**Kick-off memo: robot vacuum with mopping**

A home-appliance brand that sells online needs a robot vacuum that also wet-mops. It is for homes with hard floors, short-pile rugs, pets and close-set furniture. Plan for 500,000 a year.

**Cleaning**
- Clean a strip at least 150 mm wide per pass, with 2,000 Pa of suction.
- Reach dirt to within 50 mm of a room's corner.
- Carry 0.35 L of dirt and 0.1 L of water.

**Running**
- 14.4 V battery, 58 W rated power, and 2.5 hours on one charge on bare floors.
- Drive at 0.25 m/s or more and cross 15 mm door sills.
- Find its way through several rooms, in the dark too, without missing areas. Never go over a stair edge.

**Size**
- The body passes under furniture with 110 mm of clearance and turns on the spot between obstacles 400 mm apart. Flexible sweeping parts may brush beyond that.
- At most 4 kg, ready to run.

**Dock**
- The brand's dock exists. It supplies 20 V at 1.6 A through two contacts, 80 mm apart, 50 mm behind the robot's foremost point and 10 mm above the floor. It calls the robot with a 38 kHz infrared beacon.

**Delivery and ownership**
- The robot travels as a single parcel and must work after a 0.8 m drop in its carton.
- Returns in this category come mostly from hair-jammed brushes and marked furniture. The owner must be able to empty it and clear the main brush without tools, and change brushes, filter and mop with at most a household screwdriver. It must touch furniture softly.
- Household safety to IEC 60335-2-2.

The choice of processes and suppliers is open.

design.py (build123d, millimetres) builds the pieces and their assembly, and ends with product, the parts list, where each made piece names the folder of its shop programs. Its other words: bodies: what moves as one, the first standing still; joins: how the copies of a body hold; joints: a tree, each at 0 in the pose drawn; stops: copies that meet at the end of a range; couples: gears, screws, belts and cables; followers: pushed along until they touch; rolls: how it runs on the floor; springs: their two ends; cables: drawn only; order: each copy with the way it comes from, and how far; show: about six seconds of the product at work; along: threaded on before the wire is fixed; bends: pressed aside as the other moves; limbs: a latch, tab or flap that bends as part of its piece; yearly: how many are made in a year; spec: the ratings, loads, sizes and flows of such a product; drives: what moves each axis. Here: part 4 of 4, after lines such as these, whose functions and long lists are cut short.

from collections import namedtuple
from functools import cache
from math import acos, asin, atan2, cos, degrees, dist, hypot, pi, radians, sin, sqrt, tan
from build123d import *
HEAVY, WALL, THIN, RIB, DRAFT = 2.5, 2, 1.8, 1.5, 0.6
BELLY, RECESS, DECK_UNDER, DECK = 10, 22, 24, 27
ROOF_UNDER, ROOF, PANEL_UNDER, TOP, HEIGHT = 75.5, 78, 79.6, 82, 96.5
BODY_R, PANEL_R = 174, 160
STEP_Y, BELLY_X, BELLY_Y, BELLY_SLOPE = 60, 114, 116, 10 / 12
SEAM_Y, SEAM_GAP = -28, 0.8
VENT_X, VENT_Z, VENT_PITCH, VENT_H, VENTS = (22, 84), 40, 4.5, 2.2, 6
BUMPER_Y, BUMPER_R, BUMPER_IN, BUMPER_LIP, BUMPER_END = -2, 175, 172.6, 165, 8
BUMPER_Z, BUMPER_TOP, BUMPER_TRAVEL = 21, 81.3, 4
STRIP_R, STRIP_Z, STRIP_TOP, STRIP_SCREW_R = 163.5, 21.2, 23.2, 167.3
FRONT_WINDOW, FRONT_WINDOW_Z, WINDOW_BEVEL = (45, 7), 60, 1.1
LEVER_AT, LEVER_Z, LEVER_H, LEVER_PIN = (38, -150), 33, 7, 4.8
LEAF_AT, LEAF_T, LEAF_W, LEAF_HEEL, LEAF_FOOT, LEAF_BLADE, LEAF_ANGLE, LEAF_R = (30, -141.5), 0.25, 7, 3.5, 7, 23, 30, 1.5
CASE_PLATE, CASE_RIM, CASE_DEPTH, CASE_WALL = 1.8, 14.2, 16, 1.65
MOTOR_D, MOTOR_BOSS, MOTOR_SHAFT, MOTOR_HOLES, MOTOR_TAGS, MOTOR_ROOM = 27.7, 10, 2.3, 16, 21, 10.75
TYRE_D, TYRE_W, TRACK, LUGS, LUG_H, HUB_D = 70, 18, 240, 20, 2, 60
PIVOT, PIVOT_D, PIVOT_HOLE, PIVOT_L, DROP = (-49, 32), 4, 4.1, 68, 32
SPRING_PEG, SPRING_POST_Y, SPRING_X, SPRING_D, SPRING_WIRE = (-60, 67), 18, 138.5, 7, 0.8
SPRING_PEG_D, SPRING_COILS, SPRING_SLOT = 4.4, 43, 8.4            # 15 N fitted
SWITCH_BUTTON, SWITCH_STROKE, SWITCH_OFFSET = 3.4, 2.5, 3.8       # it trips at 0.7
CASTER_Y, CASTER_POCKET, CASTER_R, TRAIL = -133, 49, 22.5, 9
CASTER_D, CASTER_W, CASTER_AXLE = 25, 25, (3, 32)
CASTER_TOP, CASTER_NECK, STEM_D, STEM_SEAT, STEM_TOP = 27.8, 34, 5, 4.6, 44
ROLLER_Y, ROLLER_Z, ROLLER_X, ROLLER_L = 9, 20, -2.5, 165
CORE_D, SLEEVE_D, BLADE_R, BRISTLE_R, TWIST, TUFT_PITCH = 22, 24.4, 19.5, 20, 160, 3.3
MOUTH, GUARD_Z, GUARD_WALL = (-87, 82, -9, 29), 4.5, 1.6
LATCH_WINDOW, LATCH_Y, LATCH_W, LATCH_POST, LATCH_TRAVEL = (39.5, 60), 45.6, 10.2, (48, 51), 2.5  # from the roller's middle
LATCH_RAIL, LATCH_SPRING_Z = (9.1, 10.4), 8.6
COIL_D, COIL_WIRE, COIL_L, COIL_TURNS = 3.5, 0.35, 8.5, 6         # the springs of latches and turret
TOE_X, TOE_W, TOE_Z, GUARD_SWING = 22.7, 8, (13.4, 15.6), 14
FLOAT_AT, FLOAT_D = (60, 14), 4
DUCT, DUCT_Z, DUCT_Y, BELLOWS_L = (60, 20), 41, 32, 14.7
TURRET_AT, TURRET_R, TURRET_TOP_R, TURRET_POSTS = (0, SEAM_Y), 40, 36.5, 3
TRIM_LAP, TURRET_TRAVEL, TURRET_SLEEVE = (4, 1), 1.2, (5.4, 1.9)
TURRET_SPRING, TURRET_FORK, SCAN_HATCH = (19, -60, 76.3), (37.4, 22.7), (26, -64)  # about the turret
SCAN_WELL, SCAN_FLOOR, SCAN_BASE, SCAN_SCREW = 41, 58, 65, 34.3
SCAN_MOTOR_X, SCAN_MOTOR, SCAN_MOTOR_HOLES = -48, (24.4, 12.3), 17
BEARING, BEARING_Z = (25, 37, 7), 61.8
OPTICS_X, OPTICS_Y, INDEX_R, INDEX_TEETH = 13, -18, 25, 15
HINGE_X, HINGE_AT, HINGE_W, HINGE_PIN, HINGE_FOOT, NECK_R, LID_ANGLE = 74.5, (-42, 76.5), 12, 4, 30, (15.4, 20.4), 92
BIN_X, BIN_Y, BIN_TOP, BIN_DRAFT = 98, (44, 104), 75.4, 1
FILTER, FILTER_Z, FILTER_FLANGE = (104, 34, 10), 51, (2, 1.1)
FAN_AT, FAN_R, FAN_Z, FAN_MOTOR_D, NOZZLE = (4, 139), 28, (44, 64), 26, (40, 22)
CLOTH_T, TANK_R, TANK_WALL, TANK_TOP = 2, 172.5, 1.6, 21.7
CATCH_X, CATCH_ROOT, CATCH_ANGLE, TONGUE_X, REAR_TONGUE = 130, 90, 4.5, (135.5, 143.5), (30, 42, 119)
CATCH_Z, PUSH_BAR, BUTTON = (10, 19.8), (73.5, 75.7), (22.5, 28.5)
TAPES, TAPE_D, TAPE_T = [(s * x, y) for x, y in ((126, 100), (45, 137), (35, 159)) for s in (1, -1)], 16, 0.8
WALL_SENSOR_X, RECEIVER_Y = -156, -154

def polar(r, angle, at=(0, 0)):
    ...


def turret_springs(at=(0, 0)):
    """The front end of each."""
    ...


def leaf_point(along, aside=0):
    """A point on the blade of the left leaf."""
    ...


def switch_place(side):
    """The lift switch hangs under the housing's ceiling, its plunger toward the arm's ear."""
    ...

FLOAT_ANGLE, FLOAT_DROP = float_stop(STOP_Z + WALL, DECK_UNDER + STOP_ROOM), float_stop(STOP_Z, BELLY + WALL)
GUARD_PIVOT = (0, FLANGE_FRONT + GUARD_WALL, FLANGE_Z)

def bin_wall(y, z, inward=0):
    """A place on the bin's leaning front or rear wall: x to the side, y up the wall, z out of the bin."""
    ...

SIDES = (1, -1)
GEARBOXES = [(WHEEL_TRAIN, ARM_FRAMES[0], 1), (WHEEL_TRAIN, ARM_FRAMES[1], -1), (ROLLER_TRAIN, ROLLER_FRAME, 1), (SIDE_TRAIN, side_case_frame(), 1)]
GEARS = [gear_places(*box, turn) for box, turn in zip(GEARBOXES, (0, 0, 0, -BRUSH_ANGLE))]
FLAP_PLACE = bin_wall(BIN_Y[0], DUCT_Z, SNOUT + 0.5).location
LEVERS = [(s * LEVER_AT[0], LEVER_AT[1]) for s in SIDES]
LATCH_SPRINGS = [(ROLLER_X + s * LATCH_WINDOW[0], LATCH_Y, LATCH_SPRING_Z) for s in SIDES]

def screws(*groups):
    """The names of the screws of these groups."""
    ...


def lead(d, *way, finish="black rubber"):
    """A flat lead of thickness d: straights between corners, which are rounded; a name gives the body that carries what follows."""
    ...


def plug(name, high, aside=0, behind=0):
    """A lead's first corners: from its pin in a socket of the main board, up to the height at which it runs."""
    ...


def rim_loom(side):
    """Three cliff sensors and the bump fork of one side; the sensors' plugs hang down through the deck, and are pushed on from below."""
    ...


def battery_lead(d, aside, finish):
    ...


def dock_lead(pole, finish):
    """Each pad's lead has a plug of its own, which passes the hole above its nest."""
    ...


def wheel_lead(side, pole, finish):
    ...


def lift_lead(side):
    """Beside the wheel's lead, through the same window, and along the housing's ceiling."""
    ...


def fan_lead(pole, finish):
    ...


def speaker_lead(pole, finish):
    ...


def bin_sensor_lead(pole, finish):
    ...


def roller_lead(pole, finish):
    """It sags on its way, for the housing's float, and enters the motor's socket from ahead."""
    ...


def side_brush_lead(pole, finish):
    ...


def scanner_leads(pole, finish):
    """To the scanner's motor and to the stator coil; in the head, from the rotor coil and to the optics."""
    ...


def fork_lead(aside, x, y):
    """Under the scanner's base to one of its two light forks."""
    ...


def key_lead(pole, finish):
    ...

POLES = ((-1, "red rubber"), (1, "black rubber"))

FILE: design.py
# Rails: dock 20 V 1.6 A, through the pads and a 2 A fuse to a BQ24610 charger (16.8 V, 1.3 A); VBAT 14.4 V, 7.5 A with every drive stalled, through an 8 A fuse;
# VMOT, VBAT behind a switch that a latch holds on, which the watchdog and any key clear; VSYS, from pack or dock; 5 V 2 A, step-down from VSYS, which the start key or
# the dock switches on and the controller holds or lets go (off: 0.06 mA); 3.3 V 0.5 A, regulator from 5 V; 1.2 V 1 A, step-down from 5 V for the processor.
# Wheel motors (VMOT): a DRV8871 bridge each, limited to 1.06 A or 0.6 N m; with their Hall encoders and lift switches (3.3 V) an 8-way lead each, drawn as three.
# Roller motor (VMOT): a DRV8870 with shunt, limited to 2.2 A or 0.2 N m. Side brush motor (VMOT, 0.9 A): a low-side MOSFET with shunt and free-wheel diode. 2-way leads.
# Blower (VMOT, 2.1 A): its own driver; PWM and speed signal to the controller; 4-way lead.
# Scanner motor (5 V, 0.15 A): a MOSFET. Stator coil (5 V, 0.2 A): a DRV8838 bridge at 125 kHz through a series capacitor. Both, the index and turret forks and
# the light link share the 9-way scanner loom. Rotor coil: rectified on the scanner board to 3.3 V for its controller, the laser and the line sensor.
# Cliff sensors and bump forks (3.3 V): controller inputs; the two 6-way rim looms. Dock receiver and wall sensor: the 5-way loom.
# Speaker: PAM8302 amplifier on 5 V; with the bin sensor a 5-way lead. Keys and their lamps: 6-way lead.
CABLES = [
    *(core for pole, finish in POLES for core in (
        battery_lead(1.6, 2.5 * pole, finish), dock_lead(pole, finish), *(wheel_lead(side, pole, finish) for side in SIDES), roller_lead(pole, finish), side_brush_lead(pole, finish),
        fan_lead(pole, finish), speaker_lead(pole, finish), bin_sensor_lead(pole, finish), *scanner_leads(pole, finish), key_lead(pole, finish))),
    battery_lead(0.8, 0, "white rubber"), *rim_loom(1), *rim_loom(-1), lift_lead(1), lift_lead(-1),
    lead(1, *plug("receiver", 71, 2), (2, RECEIVER_Y, 71), (2, RECEIVER_Y, FRONT_WINDOW_Z + 5)),
    fork_lead(3.4, INDEX_R, 0), fork_lead(5.4, *TURRET_FORK),
]

# Pieces

WHITE, IVORY, DARK, GREY, BLACK, RED = "#f1f1f3 plastic", "#eeeadb plastic", "#45454e plastic", "#6d707a plastic", "#1c1c1e plastic", "#d0211c plastic"
POM, NATURAL = "acetal (POM)", "#ecebe2 plastic"
MADE = {
    "Chassis": ("PC-ABS", DARK), "Bottom cover": ("ABS", DARK), "Screw plug": ("rubber EPDM", GREY), "Upper shell": ("ABS", IVORY), "Front panel": ("ABS", WHITE), "Lid": ("ABS", WHITE), "Lid hinge": ("ABS", WHITE),
    "Key pad": ("silicone", "#c6c8c8 plastic"), "Cleaning tool": ("ABS", GREY), "Bumper": ("ABS", WHITE), "Lower strip": ("ABS", DARK), "Soft strip": ("rubber EPDM", "#efead2 plastic"),
    "Front window": ("PC", "#0c0c0e plastic"), "Side window": ("PC", "#0c0c0e plastic"), "Bumper lever": (POM, NATURAL), "Bumper leaf": ("stainless spring steel 301", "stainless steel"),
    "Turret guard": ("PC-ABS", WHITE), "Trim ring": ("ABS", "#aaaab0 paint"), "Scanner base": ("PC", BLACK), "Scanner rotor": ("PC", BLACK), "Scanner cap": ("PC", RED), "Scanner pulley": (POM, BLACK),
    "Turret spring": ("stainless steel 304", "stainless steel"), "Latch spring": ("stainless steel 304", "stainless steel"), "Guard latch": (POM, GREY), "Bin seal": ("foam", "dark grey foam"),
    "Left wheel housing": ("ABS", BLACK), "Right wheel housing": ("ABS", BLACK), "Left arm": ("PA6-GF30", GREY), "Right arm": ("PA6-GF30", GREY),
    "Left arm cover": ("PA6-GF30", GREY), "Right arm cover": ("PA6-GF30", GREY), "Pinion": ("PA6", NATURAL),
    "Wheel first gear": (POM, NATURAL), "Wheel second gear": ("PA6", NATURAL), "Wheel gear": (POM, NATURAL), "Axle": ("cold-heading steel C10C", "nickel"), "Bush": ("sintered bronze", "bronze"),
    "Hub": ("ABS", DARK), "Tyre": ("TPE", "black rubber"), "Wheel spring": ("spring steel", "steel"), "Arm pin": ("stainless steel 303", "stainless steel"),
    "Caster holder": (POM, DARK), "Caster stem": ("cold-heading steel C10C", "nickel"), "Caster roller": ("PA6", BLACK),
    "Roller housing": ("ABS", GREY), "Roller gear case": ("PA6-GF30", GREY), "Roller gear cover": ("PA6-GF30", GREY), "Roller first gear": (POM, NATURAL), "Roller second gear": ("PA6", NATURAL), "Roller gear": (POM, NATURAL),
    "Roller core": ("ABS", RED), "Roller blades": ("TPE", RED), "Roller drive cap": ("ABS", GREY), "Roller idle cap": ("ABS", GREY), "Bearing block": (POM, GREY),
    "Roller guard": ("ABS", GREY), "Guard wire": ("stainless steel 304", "stainless steel"), "Guard lip": ("rubber EPDM", "#b8b8bc plastic"), "Bellows": ("rubber EPDM", "black rubber"),
    "Side gear case": ("PA6-GF30", DARK), "Side gear cover": ("PA6-GF30", DARK), "Side first gear": (POM, NATURAL), "Side second gear": ("PA6", NATURAL), "Side brush gear": (POM, NATURAL),
    "Side brush hub": ("PA6", IVORY), "Side brush": ("silicone", "#e4dcc0 plastic"),
    "Bin": ("PC", "clear"), "Bin lid": ("PC", "clear"), "Bin flap": ("rubber EPDM", "black rubber"), "Fan cover": ("ABS", BLACK), "Fan mount": ("rubber EPDM", "black rubber"),
    "Fan pad": ("foam", "dark grey foam"), "Filter gasket": ("foam", "dark grey foam"), "Exhaust foam": ("foam", "dark grey foam"), "Nozzle seal": ("foam", "dark grey foam"),
    "Tank": ("ABS", "#5c5e66 plastic"), "Tank top": ("ABS", "#5c5e66 plastic"), "Tank plug": ("silicone", GREY), "Cloth": ("fabric", "#85878d fabric"),
    "Cliff housing": ("PC", "#77787e plastic"), "Charging pad": ("brass C260", "nickel"),
    "Main board": ("FR4", "green"), "Key board": ("FR4", "green"), "Scanner board": ("FR4", "green"),
}


def tapped(d, pitch, points, depth):
    return [{"male": False, "d": d, "pitch": pitch, "from": [*p, 0], "to": [*p, -depth]} for p in points]


def unit(name, finish, material, grams, **more):
    return {"bought": name, "finish": finish, "material": material, "grams": grams, **more}


MOTOR_THREADS = tapped(2.5, 0.45, [(s * MOTOR_HOLES / 2, 0) for s in SIDES], 4)
WHEEL_MOTOR = "brushed DC motor RS-365 14.4 V 6 W, 6 mNm rated, 30 mNm stall, knurled shaft, with 8-pole magnet and Hall encoder"
ROLLER_MOTOR = "brushed DC motor RS-385 14.4 V 14 W, 11800 rpm, 9 mNm rated, 50 mNm stall, knurled shaft"
SIDE_MOTOR = "brushed DC motor RS-360 14.4 V 2.5 W, 9900 rpm, 2 mNm rated, 12 mNm stall, knurled shaft"
SCANNER_MOTOR = "brushed DC motor RF-300 5 V 0.3 W, 1800 rpm, 0.6 mNm rated, 2 mNm stall, knurled shaft"
# its 46 mm wheel runs at 57 m/s
BLOWER = "brushless blower motor with centrifugal fan 14.4 V 30 W, 23500 rpm, 2000 Pa, with driver, ball bearings and speed signal"
LIFT_SWITCH = "sealed micro switch with long-stroke plunger, 30 V 0.1 A"
CASE_BALL_BEARING = "sealed ball bearing 6700-2RS, 10 x 15 x 4"
BOUGHT = {
    "Wheel motor": unit(WHEEL_MOTOR, "zinc steel", "steel", 70, threads=MOTOR_THREADS), "Wheel motor shaft": unit(WHEEL_MOTOR, "steel", "steel", 4),
    "Roller motor": unit(ROLLER_MOTOR, "zinc steel", "steel", 82, threads=MOTOR_THREADS), "Roller motor shaft": unit(ROLLER_MOTOR, "steel", "steel", 1.5),
    "Side motor": unit(SIDE_MOTOR, "zinc steel", "steel", 55, threads=MOTOR_THREADS), "Side motor shaft": unit(SIDE_MOTOR, "steel", "steel", 1.3),
    "Scanner motor": unit(SCANNER_MOTOR, "zinc steel", "steel", 21, threads=tapped(2, 0.4, [(0, s * SCAN_MOTOR_HOLES / 2) for s in SIDES], 3.5)),
    "Scanner motor shaft": unit(SCANNER_MOTOR, "steel", "steel", 0.5),
    "Blower": unit(BLOWER, BLACK, "PBT-GF30", 95), "Impeller": unit(BLOWER, BLACK, "PBT-GF30", 15),
    "Battery": unit("lithium-ion battery pack 14.4 V 5200 mAh, 8 x 18650 (4S2P), with protection board, thermistor and blade plug", "#2f62b5 plastic", "PVC", 400),
    "Battery socket": unit("snap-in blade connector, 3 poles, 30 V 10 A", BLACK, "PA6", 1.5),
    "Scanner optics": unit("laser diode 785 nm 3.3 V 0.1 W with lens and line sensor", BLACK, "PC", 18),
    "Stator coil": unit("transmitter coil 47 uH 5 V 1 W on ferrite, with photodiode", "copper", "copper", 5),
    "Rotor coil": unit("receiver coil 33 uH 5 V 1 W on ferrite", "copper", "copper", 5),
    **dict.fromkeys(("Index fork", "Turret fork"), unit("photo interrupter 3.3 V, 2 mm slot", BLACK, "PC", 0.2)), "Bump fork": unit("photo interrupter 3.3 V, 3 mm slot", BLACK, "PC", 1),
    "Scanner belt": unit("round belt, polyurethane, 2 mm", "black rubber", "rubber", 0.8),
    "Switch plunger": unit(LIFT_SWITCH, RED, POM, 0.05),
    "Lift switch": unit(LIFT_SWITCH, BLACK, "PBT-GF30", 1),
    "Cliff sensor": unit("infrared reflective sensor 3.3 V, with socket", BLACK, "PC", 1.5), "Wall sensor": unit("infrared distance sensor 3.3 V", BLACK, "PC", 6),
    "Dock receiver": unit("infrared receiver 38 kHz 3.3 V", BLACK, "PC", 4), "Speaker": unit("speaker 8 ohm 2 W in its box", BLACK, "ABS", 22),
    "Filter": unit("pleated air filter E11, washable, with a magnet in its frame", "white", "PP", 16), "Bin sensor": unit("Hall switch 3.3 V on its board", "green", "FR4", 0.5),
    # the hook coin sticks to the tank and the loop coin is sewn to the cloth, which peels off between them for washing; each pair is drawn as one
    "Hook and loop": unit("hook-and-loop fastener, mated pair of 16 mm coins, the hook self-adhesive", "black", "fabric", 0.2),
    "Filter valve": unit("porous fibre wick filter 8 x 4", "white", "felt", 0.1),
    "Left bristles": unit("spiral strip brush, nylon, right-hand", "black", "PA6", 1.3), "Right bristles": unit("spiral strip brush, nylon, left-hand", "black", "PA6", 1.3),
    "Scanner bearing outer": {"bought": "BEARING 6805"}, "Scanner bearing inner": {"bought": "BEARING 6805"},
    "Roller bearing outer": {"bought": "BEARING 683"}, "Roller bearing inner": {"bought": "BEARING 683"},
    "Cover bearing outer": {"bought": "BEARING 684"}, "Cover bearing inner": {"bought": "BEARING 684"},
    "Case bearing outer": unit(CASE_BALL_BEARING, "steel", "steel", 1.3), "Case bearing inner": unit(CASE_BALL_BEARING, "steel", "steel", 0.6),
    "Gear pin": {"bought": "ISO2338 2x14"}, "Clip": {"bought": "DIN6799 3.2"}, "Caster axle": {"bought": "ISO2338 3x32"}, "Roller pin": unit("grooved pin ISO 8741 3 x 14", "steel", "steel", 0.8),
    "Washer": {"bought": "ISO7089 M2.5"}, "Turret washer": {"bought": "ISO7089 M3"},
    "Leaf screw": {"bought": "TAPPING 2.2x4.5"}, "Switch screw": {"bought": "TAPPING 2.2x9.5"}, "Brush screw": {"bought": "TAPPING 2.9x8", "finish": "nickel"},
    "Screw": {"bought": "TAPPING 2.9x8", "finish": "blackened steel"}, "Turret screw": {"bought": "TAPPING 2.9x9.5"}, "Small screw": {"bought": "TAPPING 2.2x6.5"},
    "Flat screw": unit("countersunk tapping screw ISO 7050 ST2.2 x 8", "nickel", "steel", 0.2, threads=[{"male": True, "d": 2.2, "pitch": -0.8, "from": [0, 0, -1.1], "to": [0, 0, -8]}]),
    # the machine screws have a locking patch
    "Motor screw": {"bought": "ISO7045 M2.5x5"}, "Scanner motor screw": {"bought": "ISO7045 M2x4"},
}
PIECES = {name: {"folder": name.lower().replace(" ", "_"), "material": material, "finish": finish} for name, (material, finish) in MADE.items()} | BOUGHT
PIECES["Bumper leaf"]["flexible"] = True


# Mechanism

UP, DOWN, AHEAD, ASTERN, LEFT, RIGHT = [0, 0, 1], [0, 0, -1], [0, -1, 0], [0, 1, 0], [1, 0, 0], [-1, 0, 0]


def one(*names):
    return [f"{name}-1" for name in names]


def every(name, count):
    return [f"{name}-{k + 1}" for k in range(count)]


def pair(name, k):
    return [f"{name}-{2 * k + n}" for n in (1, 2)]


def hinge(name, on, at, axis, **more):
    return {"name": name, "type": "hinge", "on": on, "moves": name, "at": list(at), "axis": list(axis), **more}


def put(names, way=None, travel=40, **more):
    step = {"put": [names] if isinstance(names, str) else names, **more}
    return step | ({"from": way, "travel": travel} if way else {})


def group(name, *steps):
    return {"group": name, "steps": list(steps)}


def opposite(way):
    return [-v for v in way]


Drive = namedtuple("Drive", "name carrier way case cover motor shaft first second output")
DRIVES = [Drive(f"{side.lower()} wheel", f"{side.lower()} arm", way, f"{side} arm-1", f"{side} arm cover-1",
                *(f"Wheel {part}-{k + 1}" for part in ("motor", "motor shaft", "first gear", "second gear", "gear"))) for k, (side, way) in enumerate((("Left", LEFT), ("Right", RIGHT)))]
DRIVES += [Drive("roller", "roller float", LEFT, *one(*(f"Roller {part}" for part in ("gear case", "gear cover", "motor", "motor shaft", "first gear", "second gear", "gear")))),
           Drive("side brush", "frame", DOWN, *one(*(f"Side {part}" for part in ("gear case", "gear cover", "motor", "motor shaft", "first gear", "second gear", "brush gear"))))]

BRISTLES = every("Left bristles", 2) + every("Right bristles", 2)
COINS = every("Hook and loop", len(TAPES))

bodies = {
    "frame": one("Chassis"),
    "bumper": one("Bumper", "Lower strip", "Soft strip", "Front window", "Side window") + screws("strip"),
    "left lever": ["Bumper lever-1"], "right lever": ["Bumper lever-2"],
    "turret": one("Turret guard"),
    "lid": one("Lid") + every("Lid hinge", 2) + ["Trim ring-2"],
    "bin": one("Bin", "Bin lid", "Bin seal", "Bin flap", "Filter"),
    "tank": one("Tank", "Tank top", "Tank plug", "Cloth") + every("Filter valve", 2) + COINS,
    "caster": one("Caster holder", "Caster stem", "Caster axle"), "caster roller": one("Caster roller"),
    "scanner": one("Scanner rotor", "Scanner cap", "Scanner optics", "Scanner board", "Scanner bearing inner", "Rotor coil") + screws("head"),
    "scanner motor": one("Scanner motor shaft", "Scanner pulley"),
    "fan": one("Impeller"),
    "left arm": ["Bush-1", "Bush-2"], "right arm": ["Bush-3", "Bush-4"],
    "left wheel": ["Axle-1", "Hub-1", "Tyre-1"], "right wheel": ["Axle-2", "Hub-2", "Tyre-2"],
    "roller float": one("Roller housing", "Bearing block", "Roller bearing outer", "Case bearing outer", "Cover bearing outer", "Roller guard", "Guard lip", "Bellows") + every("Guard wire", 2) + screws("roller case"),
    "left latch": ["Guard latch-1"], "right latch": ["Guard latch-2"],
    "roller": one("Roller core", "Roller blades", "Roller drive cap", "Roller idle cap", "Roller pin", "Roller bearing inner", "Case bearing inner", "Cover bearing inner") + BRISTLES,
    "side brush": one("Side brush hub", "Side brush") + screws("brush"),
}
joints = [
    # the bumper also yaws a little in its slots
    {"name": "bumper", "type": "slide", "on": "frame", "moves": "bumper", "at": [0, -BUMPER_R, STRIP_TOP], "axis": ASTERN, "range": [0, BUMPER_TRAVEL]},
    hinge("left lever", "frame", (*LEVERS[0], LEVER_Z), UP, range=[0, 10]), hinge("right lever", "frame", (*LEVERS[1], LEVER_Z), DOWN, range=[0, 10]),
    {"name": "turret", "type": "slide", "on": "frame", "moves": "turret", "at": [*TURRET_AT, ROOF], "axis": ASTERN, "range": [0, TURRET_TRAVEL]},
    hinge("lid", "frame", (0, *HINGE_AT), LEFT, range=[0, LID_ANGLE], holds_by="hand"),
    {"name": "bin", "type": "slide", "on": "frame", "moves": "bin", "at": [0, sum(BIN_Y) / 2, DECK], "axis": UP, "range": [0, 60], "comes_out": True, "after": {"lid": LID_ANGLE}, "holds_by": "hand"},
    {"name": "tank", "type": "slide", "on": "frame", "moves": "tank", "at": [0, 140, BELLY], "axis": ASTERN, "range": [0, 120], "comes_out": True, "holds_by": ["Tank-1", "Bottom cover-1"],
     "after": {"left catch": CATCH_ANGLE, "right catch": CATCH_ANGLE}},
    hinge("caster", "frame", (0, CASTER_Y, CASTER_NECK), UP), hinge("caster roller", "caster", (0, CASTER_Y + TRAIL, CASTER_D / 2), LEFT),
    hinge("scanner", "frame", (*TURRET_AT, BEARING_Z), UP), hinge("scanner motor", "frame", (SCAN_MOTOR_X, SEAM_Y, SCAN_BASE), UP),
    hinge("fan", "frame", (*FAN_AT, FAN_Z[0]), DOWN),
    hinge("left arm", "frame", (TRACK / 2, *PIVOT), LEFT, range=[-DROP, 0], lifted=True),
    hinge("right arm", "frame", (-TRACK / 2, *PIVOT), LEFT, range=[-DROP, 0], lifted=True, after={"side brush": 32}),
    # on the floor its weight presses lip, bristles and blades until the skids bear; lifted, it hangs on the bottom cover
    hinge("roller float", "frame", (0, *FLOAT_AT), RIGHT, range=[-FLOAT_DROP, FLOAT_ANGLE], holds_by="load", lifted=True),
    *({"name": name, "type": "slide", "on": "roller float", "moves": name, "at": [ROLLER_X + s * LATCH_POST[1], LATCH_Y, LATCH_RAIL[0]], "axis": [-s, 0, 0], "range": [0, LATCH_TRAVEL]}
      for name, s in zip(("left latch", "right latch"), SIDES)),
]
joins = [
    *([f"Lid hinge-{k}", "Lid-1", "weld"] for k in (1, 2)), ["Front panel-1", "Upper shell-1", "snap"], ["Cleaning tool-1", "Upper shell-1", "rests"],
    ["Trim ring-1", "Front panel-1", "glue"], ["Trim ring-2", "Lid-1", "glue"], ["Screw plug-1", "Bottom cover-1", "press"],
    *([name, "Bumper-1", "glue"] for name in one("Soft strip", "Front window", "Side window")),
    *([name, "Chassis-1", "glue"] for name in one("Speaker", "Bin sensor", "Exhaust foam") + every("Bump fork", 2)), ["Battery socket-1", "Chassis-1", "snap"],
    ["Scanner bearing outer-1", "Scanner base-1", "glue"], ["Scanner bearing inner-1", "Scanner rotor-1", "glue"], ["Scanner pulley-1", "Scanner motor shaft-1", "press"],
    *([name, "Scanner rotor-1", "glue"] for name in one("Scanner cap", "Scanner optics", "Rotor coil")), *([name, "Scanner base-1", "glue"] for name in one("Stator coil", "Index fork", "Turret fork")),
    ["Caster stem-1", "Caster holder-1", "press"], ["Caster axle-1", "Caster holder-1", "snap"],
    ["Roller blades-1", "Roller core-1", "overmould"], *([name, "Roller core-1", "glue"] for name in one("Roller drive cap", "Roller idle cap")),
    ["Case bearing outer-1", "Roller gear case-1", "press"], ["Cover bearing outer-1", "Roller gear cover-1", "press"],
    *([name, "Roller gear-1", "press"] for name in one("Case bearing inner", "Cover bearing inner")),
    ["Roller pin-1", "Roller idle cap-1", "press"], ["Roller bearing inner-1", "Roller pin-1", "press"], ["Roller bearing outer-1", "Bearing block-1", "press"],
    *([name, "Roller guard-1", "glue"] for name in every("Guard wire", 2)),
    ["Guard lip-1", "Roller guard-1", "glue"], ["Bellows-1", "Roller housing-1", "glue"], ["Side brush-1", "Side brush hub-1", "overmould"],
    ["Bin lid-1", "Bin-1", "snap"], ["Filter-1", "Bin-1", "snap"], ["Bin seal-1", "Bin lid-1", "glue"], ["Bin flap-1", "Bin-1", "glue"],
    ["Filter gasket-1", "Fan cover-1", "glue"], *([name, "Blower-1", "glue"] for name in one("Fan pad", "Nozzle seal")),
    ["Tank top-1", "Tank-1", "weld"], ["Tank plug-1", "Tank top-1", "press"], *([name, "Tank-1", "press"] for name in every("Filter valve", 2)),
    *([name, "Tank-1", "glue"] for name in COINS), *([name, "Cloth-1", "sew"] for name in COINS),
]
couples = [{"follows": "scanner motor", "drive": "scanner", "between": ["Scanner pulley-1", "Scanner rotor-1"], "belt": "Scanner belt-1"}]
stops = [{"joint": "bumper", "at": at, "between": ["Lower strip-1", "Chassis-1"]} for at in (0, BUMPER_TRAVEL)]
stops += [{"joint": "turret", "at": at, "between": ["Turret guard-1", "Scanner base-1"]} for at in (0, TURRET_TRAVEL)]
stops += [{"joint": f"{side} latch", "at": at, "between": [f"Guard latch-{k}", other]} for k, side in ((1, "left"), (2, "right")) for at, other in ((0, "Roller guard-1"), (LATCH_TRAVEL, "Roller housing-1"))]

stops += [{"joint": "lid", "at": 0, "between": ["Lid-1", "Upper shell-1"]}, {"joint": "lid", "at": LID_ANGLE, "between": ["Lid hinge-1", "Upper shell-1"]},
          {"joint": "bin", "at": 0, "between": ["Bin-1", "Chassis-1"]},
          {"joint": "roller float", "at": -FLOAT_DROP, "between": ["Roller housing-1", "Bottom cover-1"]}, {"joint": "roller float", "at": FLOAT_ANGLE, "between": ["Roller housing-1", "Chassis-1"]}]
springs = [{"copy": f"Bumper leaf-{k + 1}", "from": ["frame", [s * LEAF_AT[0], LEAF_AT[1], LEVER_Z]],
            "to": [lever, [s * leaf_point(LEAF_BLADE - 1.5, -LEAF_T)[0], leaf_point(LEAF_BLADE - 1.5, -LEAF_T)[1], LEVER_Z]]} for k, (s, lever) in enumerate(zip(SIDES, ("left lever", "right lever")))]
springs += [{"copy": f"Turret spring-{k}", "from": ["turret", [x, y, TURRET_SPRING[2]]], "to": ["frame", [x, y + COIL_L, TURRET_SPRING[2]]]} for k, (x, y) in enumerate(turret_springs(TURRET_AT), 1)]
springs += [{"copy": f"Latch spring-{k + 1}", "from": ["roller float", [x, y, z]], "to": [latch, [x + SIDES[k] * COIL_L, y, z]]} for k, (latch, (x, y, z)) in enumerate(zip(("left latch", "right latch"), LATCH_SPRINGS))]
followers = [{"joint": f"{side} lever", "between": [f"Bumper lever-{k}", "Bumper-1"], "toward": -1} for k, side in ((1, "left"), (2, "right"))]
limbs = [{"name": f"{side} catch", "of": "Tank-1", "box": [[min(s * (CATCH_X - 5.5), s * TANK_R), STEP_Y, CATCH_Z[0] - 0.1], [max(s * (CATCH_X - 5.5), s * TANK_R), CATCH_ROOT - 1, TANK_TOP]],
          "at": [s * (CATCH_X - 4), CATCH_ROOT - 1, sum(CATCH_Z) / 2], "axis": [0, 0, -s], "range": [0, CATCH_ANGLE]} for side, s in zip(("left", "right"), SIDES)]
# the stream of air lifts the flap, which hangs from its glued top edge
limbs.append({"name": "flap", "of": "Bin flap-1", "box": [[-DUCT[0], -DUCT[1], -1], [DUCT[0], DUCT[1] / 2, 1.5]],
              "at": list((FLAP_PLACE * Pos(0, DUCT[1] / 2, 0.25)).position), "axis": LEFT, "range": [0, 60]})
gearing = []
for k, (drive, (gears, _, _)) in enumerate(zip(DRIVES, GEARBOXES)):
    pinion, pins = f"Pinion-{k + 1}", pair("Gear pin", k)
    chain = [(f"{drive.name} motor", pinion), (f"{drive.name} first gear", drive.first), (f"{drive.name} second gear", drive.second), (drive.name, drive.output)]
    bodies[drive.carrier] += [drive.case, drive.cover, drive.motor, *pins, *screws(f"motor {k}", f"gear cover {k}")]
    for (body, gear), place in zip(chain, GEARS[k]):
        bodies.setdefault(body, []).append(gear)
        joints.append(hinge(body, drive.carrier, (place * Pos(0, 0, CASE_DEPTH / 2)).position, UP if drive.way == DOWN else LEFT))
    bodies[chain[0][0]].append(drive.shaft)
    joins += [[pinion, drive.shaft, "press"], *([pin, drive.case, "press"] for pin in pins)]
    couples += [{"follows": a, "drive": b, "ratio": -wheel / small, "between": [first, second]} for (a, first), (b, second), (_, small, wheel) in zip(chain, chain[1:], gears.stages)][::-1]
    gearing.append([put([drive.motor, drive.shaft], opposite(drive.way)), put(screws(f"motor {k}"), drive.way), put(pinion, drive.way), put(pins, drive.way),
                    put(drive.first, drive.way), put(drive.second, drive.way)])

wheel_modules = []
for k, (drive, side, s) in enumerate(zip(DRIVES, ("Left", "Right"), SIDES)):
    n, out, housing, bushes = k + 1, drive.way, f"{side} wheel housing-1", pair("Bush", k)
    joins += [[bushes[0], drive.case, "press"], [bushes[1], drive.cover, "press"], [drive.output, f"Axle-{n}", "press"], [f"Hub-{n}", f"Axle-{n}", "press"],
              [f"Tyre-{n}", f"Hub-{n}", "overmould"]]
    stops += [{"joint": drive.carrier, "at": 0, "between": [drive.case, housing]}, {"joint": drive.carrier, "at": -DROP, "between": [drive.cover, housing]}]
    plunger = f"{side.lower()} plunger"
    bodies[plunger] = [f"Switch plunger-{n}"]
    joints.append({"name": plunger, "type": "slide", "on": "frame", "moves": plunger, "at": list((switch_place(s) * Pos(SWITCH_OFFSET, 0, 0)).position), "axis": ASTERN, "range": [0, SWITCH_STROKE]})
    followers.append({"joint": plunger, "between": [f"Switch plunger-{n}", drive.case], "toward": -1})
    springs.append({"copy": f"Wheel spring-{n}", "from": ["frame", [s * SPRING_X, SPRING_POST_Y + SPRING_PEG_D / 2, SPRING_PEG[1]]],
                    "to": [drive.carrier, [s * SPRING_X, SPRING_PEG[0] - SPRING_PEG_D / 2, SPRING_PEG[1]]]})
    wheel_modules += [
        group(f"axle {n}", put(f"Axle-{n}"), put(drive.output, out)),
        group(f"arm cover {n}", put(drive.cover), put(bushes[1], opposite(out))),
        group(f"wheel {n}", put(f"Hub-{n}"), put(f"Tyre-{n}", out)),
        group(f"arm {n}", put(drive.case), put(bushes[0], out), *gearing[k], put(f"@axle {n}", out), put(f"@arm cover {n}", out), put(screws(f"gear cover {k}"), out), put(f"@wheel {n}", opposite(out))),
        group(f"wheel module {n}", put(housing), put([f"Lift switch-{n}", f"Switch plunger-{n}"], DOWN, 50), put(screws(f"switch {k}"), DOWN, 50),
              put(f"@arm {n}", DOWN, 60), put(f"Arm pin-{n}", out, 70), put(pair("Clip", k), UP, 10), put(f"Wheel spring-{n}", UP, 20)),
        put(f"@wheel module {n}", UP, 60)]

order = [
    put("Chassis-1"),
    group("caster roller", put("Caster roller-1"), put("Caster axle-1", LEFT)),
    group("caster", put("Caster holder-1"), put("@caster roller", DOWN)),
    put("@caster", DOWN), put("Caster stem-1", UP),
    put(every("Bumper leaf", 2), UP), put(screws("leaves"), AHEAD), put(every("Bump fork", 2), UP), put(every("Bumper lever", 2), UP), put(every("Washer", 2), UP), put(screws("levers"), UP),
    put(one("Speaker", "Dock receiver", "Battery socket", "Bin sensor"), UP), put(screws("receiver"), UP),
    *wheel_modules, put(screws("fenders"), UP, 60), put("Wall sensor-1", UP, 60), put(screws("wall sensor"), UP, 60),
    group("side drive", put("Side gear case-1"), *gearing[3], put("Side brush gear-1", DOWN), put("Side gear cover-1", DOWN), put(screws("gear cover 3"), DOWN)),
    put("@side drive", UP, 70), put(screws("side drive"), UP, 60),
    put("Fan mount-1", UP), put(one("Blower", "Impeller"), UP), put("Fan pad-1", UP), put("Nozzle seal-1", LEFT, 14),
    group("fan cover", put("Fan cover-1"), put("Filter gasket-1", AHEAD)), put("@fan cover", UP, 60), put(screws("fan"), UP, 60), put("Exhaust foam-1", UP, 60),
    put("Main board-1", UP), put(screws("board"), UP), put(every("Charging pad", 2), DOWN),
    # the looms are plugged into the main board before the shell closes it in; roller motor, cliff sensors and key board are plugged at their own sockets later,
    # and the scanner through a hatch in the roof
    put("Upper shell-1", UP, 70), put(screws("shell"), UP, 60),
    group("bumper", put("Bumper-1"), put("Front window-1", ASTERN, 20), put("Side window-1", LEFT, 20), put("Soft strip-1", DOWN, 20)),
    put("@bumper", AHEAD, 200), put("Lower strip-1", DOWN), put(screws("strip"), DOWN),
    group("roller gear cover", put("Roller gear cover-1"), put(one("Cover bearing outer", "Cover bearing inner"), RIGHT)),
    group("roller drive", put("Roller gear case-1"), put(one("Case bearing outer", "Case bearing inner"), LEFT), *gearing[2], put("Roller gear-1", LEFT), put("@roller gear cover", LEFT),
          put(screws("gear cover 2"), LEFT)),
    group("roller module", put("Roller housing-1"), put("@roller drive", LEFT, 60), put(screws("roller case"), LEFT), put("Bellows-1", ASTERN)),
    put("@roller module", DOWN, 80),
    *(step for k in range(1, 7) for step in (group(f"cliff {k}", put(f"Cliff housing-{k}"), put(f"Cliff sensor-{k}", UP)), put(f"@cliff {k}", DOWN))),
    put("Battery-1", DOWN, 60), put("Bottom cover-1", DOWN), put(screws("cover"), DOWN), put("Screw plug-1", DOWN),
    group("side brush", put("Side brush hub-1"), put("Side brush-1", DOWN)), put("@side brush", DOWN), put(screws("brush"), DOWN),
    group("head", put("Scanner rotor-1"), put("Rotor coil-1", UP), put("Scanner board-1", UP), put(screws("head"), UP), put("Scanner optics-1", UP), put("Scanner cap-1", UP)),
    # the belt is an endless ring that is stretched over both pulleys
    group("scanner", put("Scanner base-1"), put(one("Scanner bearing outer", "Scanner bearing inner"), UP), put(one("Stator coil", "Index fork", "Turret fork"), UP),
          put(one("Scanner motor", "Scanner motor shaft"), DOWN), put(screws("scanner motor"), UP), put("Scanner pulley-1", UP), put("@head", UP), put("Scanner belt-1", in_place="wound")),
    put("@scanner", UP), put("Turret guard-1", UP), put(every("Turret washer", 4), UP), put(screws("turret"), UP), put(every("Turret spring", 2), UP),
    put("Key board-1", UP), put(screws("keys"), UP), put("Key pad-1", UP), put("Cleaning tool-1", UP),
    group("bin lid", put("Bin lid-1"), put("Bin seal-1", DOWN)),
    group("bin", put("Bin-1"), put("Filter-1", list(bin_wall(BIN_Y[1], FILTER_Z).z_dir)), put("Bin flap-1", path=[[0, 5, 0], [0, 0, 60]]), put("@bin lid", UP)), put("@bin", UP, 70),
    group("lid", put("Lid-1"), put(every("Lid hinge", 2), DOWN), put("Trim ring-2", DOWN)), put("@lid", UP),
    group("front panel", put("Front panel-1"), put("Trim ring-1", DOWN)), put("@front panel", UP),
    group("tank", put("Tank-1"), put(every("Filter valve", 2), DOWN), put("Tank top-1", UP), put("Tank plug-1", UP), put(COINS, DOWN), put("Cloth-1", DOWN)),
    put("@tank", ASTERN, 130),
    group("bearing block", put("Bearing block-1"), put(one("Roller bearing outer", "Roller bearing inner"), LEFT)),
    group("roller", put("Roller core-1"), put("Roller blades-1", LEFT, 170),
          *(put(name, way, ROLLER_L / 2 + 5, lead=hand * 360 / TWIST * ROLLER_L / 2, at=[0, ROLLER_Y, ROLLER_Z]) for name, way, hand in zip(BRISTLES, (LEFT, LEFT, RIGHT, RIGHT), (1, 1, -1, -1))),
          put("Roller drive cap-1", LEFT),
          put("Roller idle cap-1", RIGHT), put("Roller pin-1", RIGHT), put("@bearing block", RIGHT)),
    put("@roller", path=[[-4, 0, 0], [0, 0, -50]]),
    group("guard", put("Roller guard-1"), put(every("Guard wire", 2), DOWN), put("Guard lip-1", DOWN),
          *(put(f"Guard latch-{k + 1}", path=[[-5.8 * s, 0, 0], [0, 0, 20]]) for k, s in enumerate(SIDES)), put(every("Latch spring", 2), UP)),
    # the guard is hooked in by its toes and swung shut; its latches ride over the housing on their lead-ins
    put("@guard", turn={"at": list(GUARD_PIVOT), "axis": RIGHT, "angle": GUARD_SWING}, path=[[0, 2, -0.4], [0, 0, -40]],
        aside={f"Guard latch-{k}": [-s * LATCH_TRAVEL, 0, 0] for k, s in enumerate(SIDES, 1)}),
]

product = {
    "name": "Robot vacuum with mopping",
    "yearly": 500000,
    "pieces": PIECES,
    "bodies": bodies,
    "joins": joins,
    "joints": joints,
    "stops": stops,
    "couples": couples,
    "followers": followers,
    "limbs": limbs,
    "springs": springs,
    "bends": [["Bellows-1", "Bin-1"], ["Side brush-1", "Tyre-2"]],
    "rolls": {"along": AHEAD, "wheels": [["left wheel", "Tyre-1"], ["right wheel", "Tyre-2"], ["caster roller", "Caster roller-1"]]},
    "drives": [
        *({"joint": d.name, "by": [d.motor, d.shaft], "rated": rated, "peak": peak, "speed": 6 * rpm}
          for d, (rated, peak, rpm) in zip(DRIVES, ((0.23, 0.6, 80), (0.23, 0.6, 80), (0.06, 0.2, 1350), (0.04, 0.15, 330)))),
        {"joint": "scanner", "by": one("Scanner motor", "Scanner motor shaft"), "rated": 0.003, "peak": 0.01, "speed": 6 * 300},
        {"joint": "fan", "by": one("Blower", "Impeller"), "rated": 0.009, "peak": 0.018, "speed": 6 * 23500},
    ],
    "cables": CABLES,
    "order": order,
    "show": [
        {"move": {"scanner": 720, "fan": 1440, "roller": 720, "side brush": 360, "flap": 60}, "seconds": 1, "steady": True},
        {"move": {"roll": 300, "scanner": 2160, "fan": 4320, "roller": 2160, "side brush": 1080, "roller float": FLOAT_ANGLE / 2}, "seconds": 2, "steady": True},
        {"move": {"bumper": BUMPER_TRAVEL, "turret": TURRET_TRAVEL, "scanner": 2340}, "seconds": 0.3},
        {"move": {"roll": 200, "bumper": 0, "turret": 0, "caster": 180, "roller float": 0, "scanner": 2880}, "seconds": 0.9},
        {"move": {"lid": LID_ANGLE, "flap": 0}, "seconds": 1},
        {"move": {"bin": 60}, "seconds": 0.8},
    ],
    "spec": {"size": [350, 353, HEIGHT], "grams": 3500, "volts": 14.4, "watts": 58, "run_hours": 2.5,
             "flows": [{"of": "air", "bar": 0.02, "in": [0, MOUTH[3] - 6, BELLY], "out": [*polar(BODY_R - HEAVY, 72), VENT_Z + 2 * VENT_PITCH], "open": {"flap": 60}}]},
}
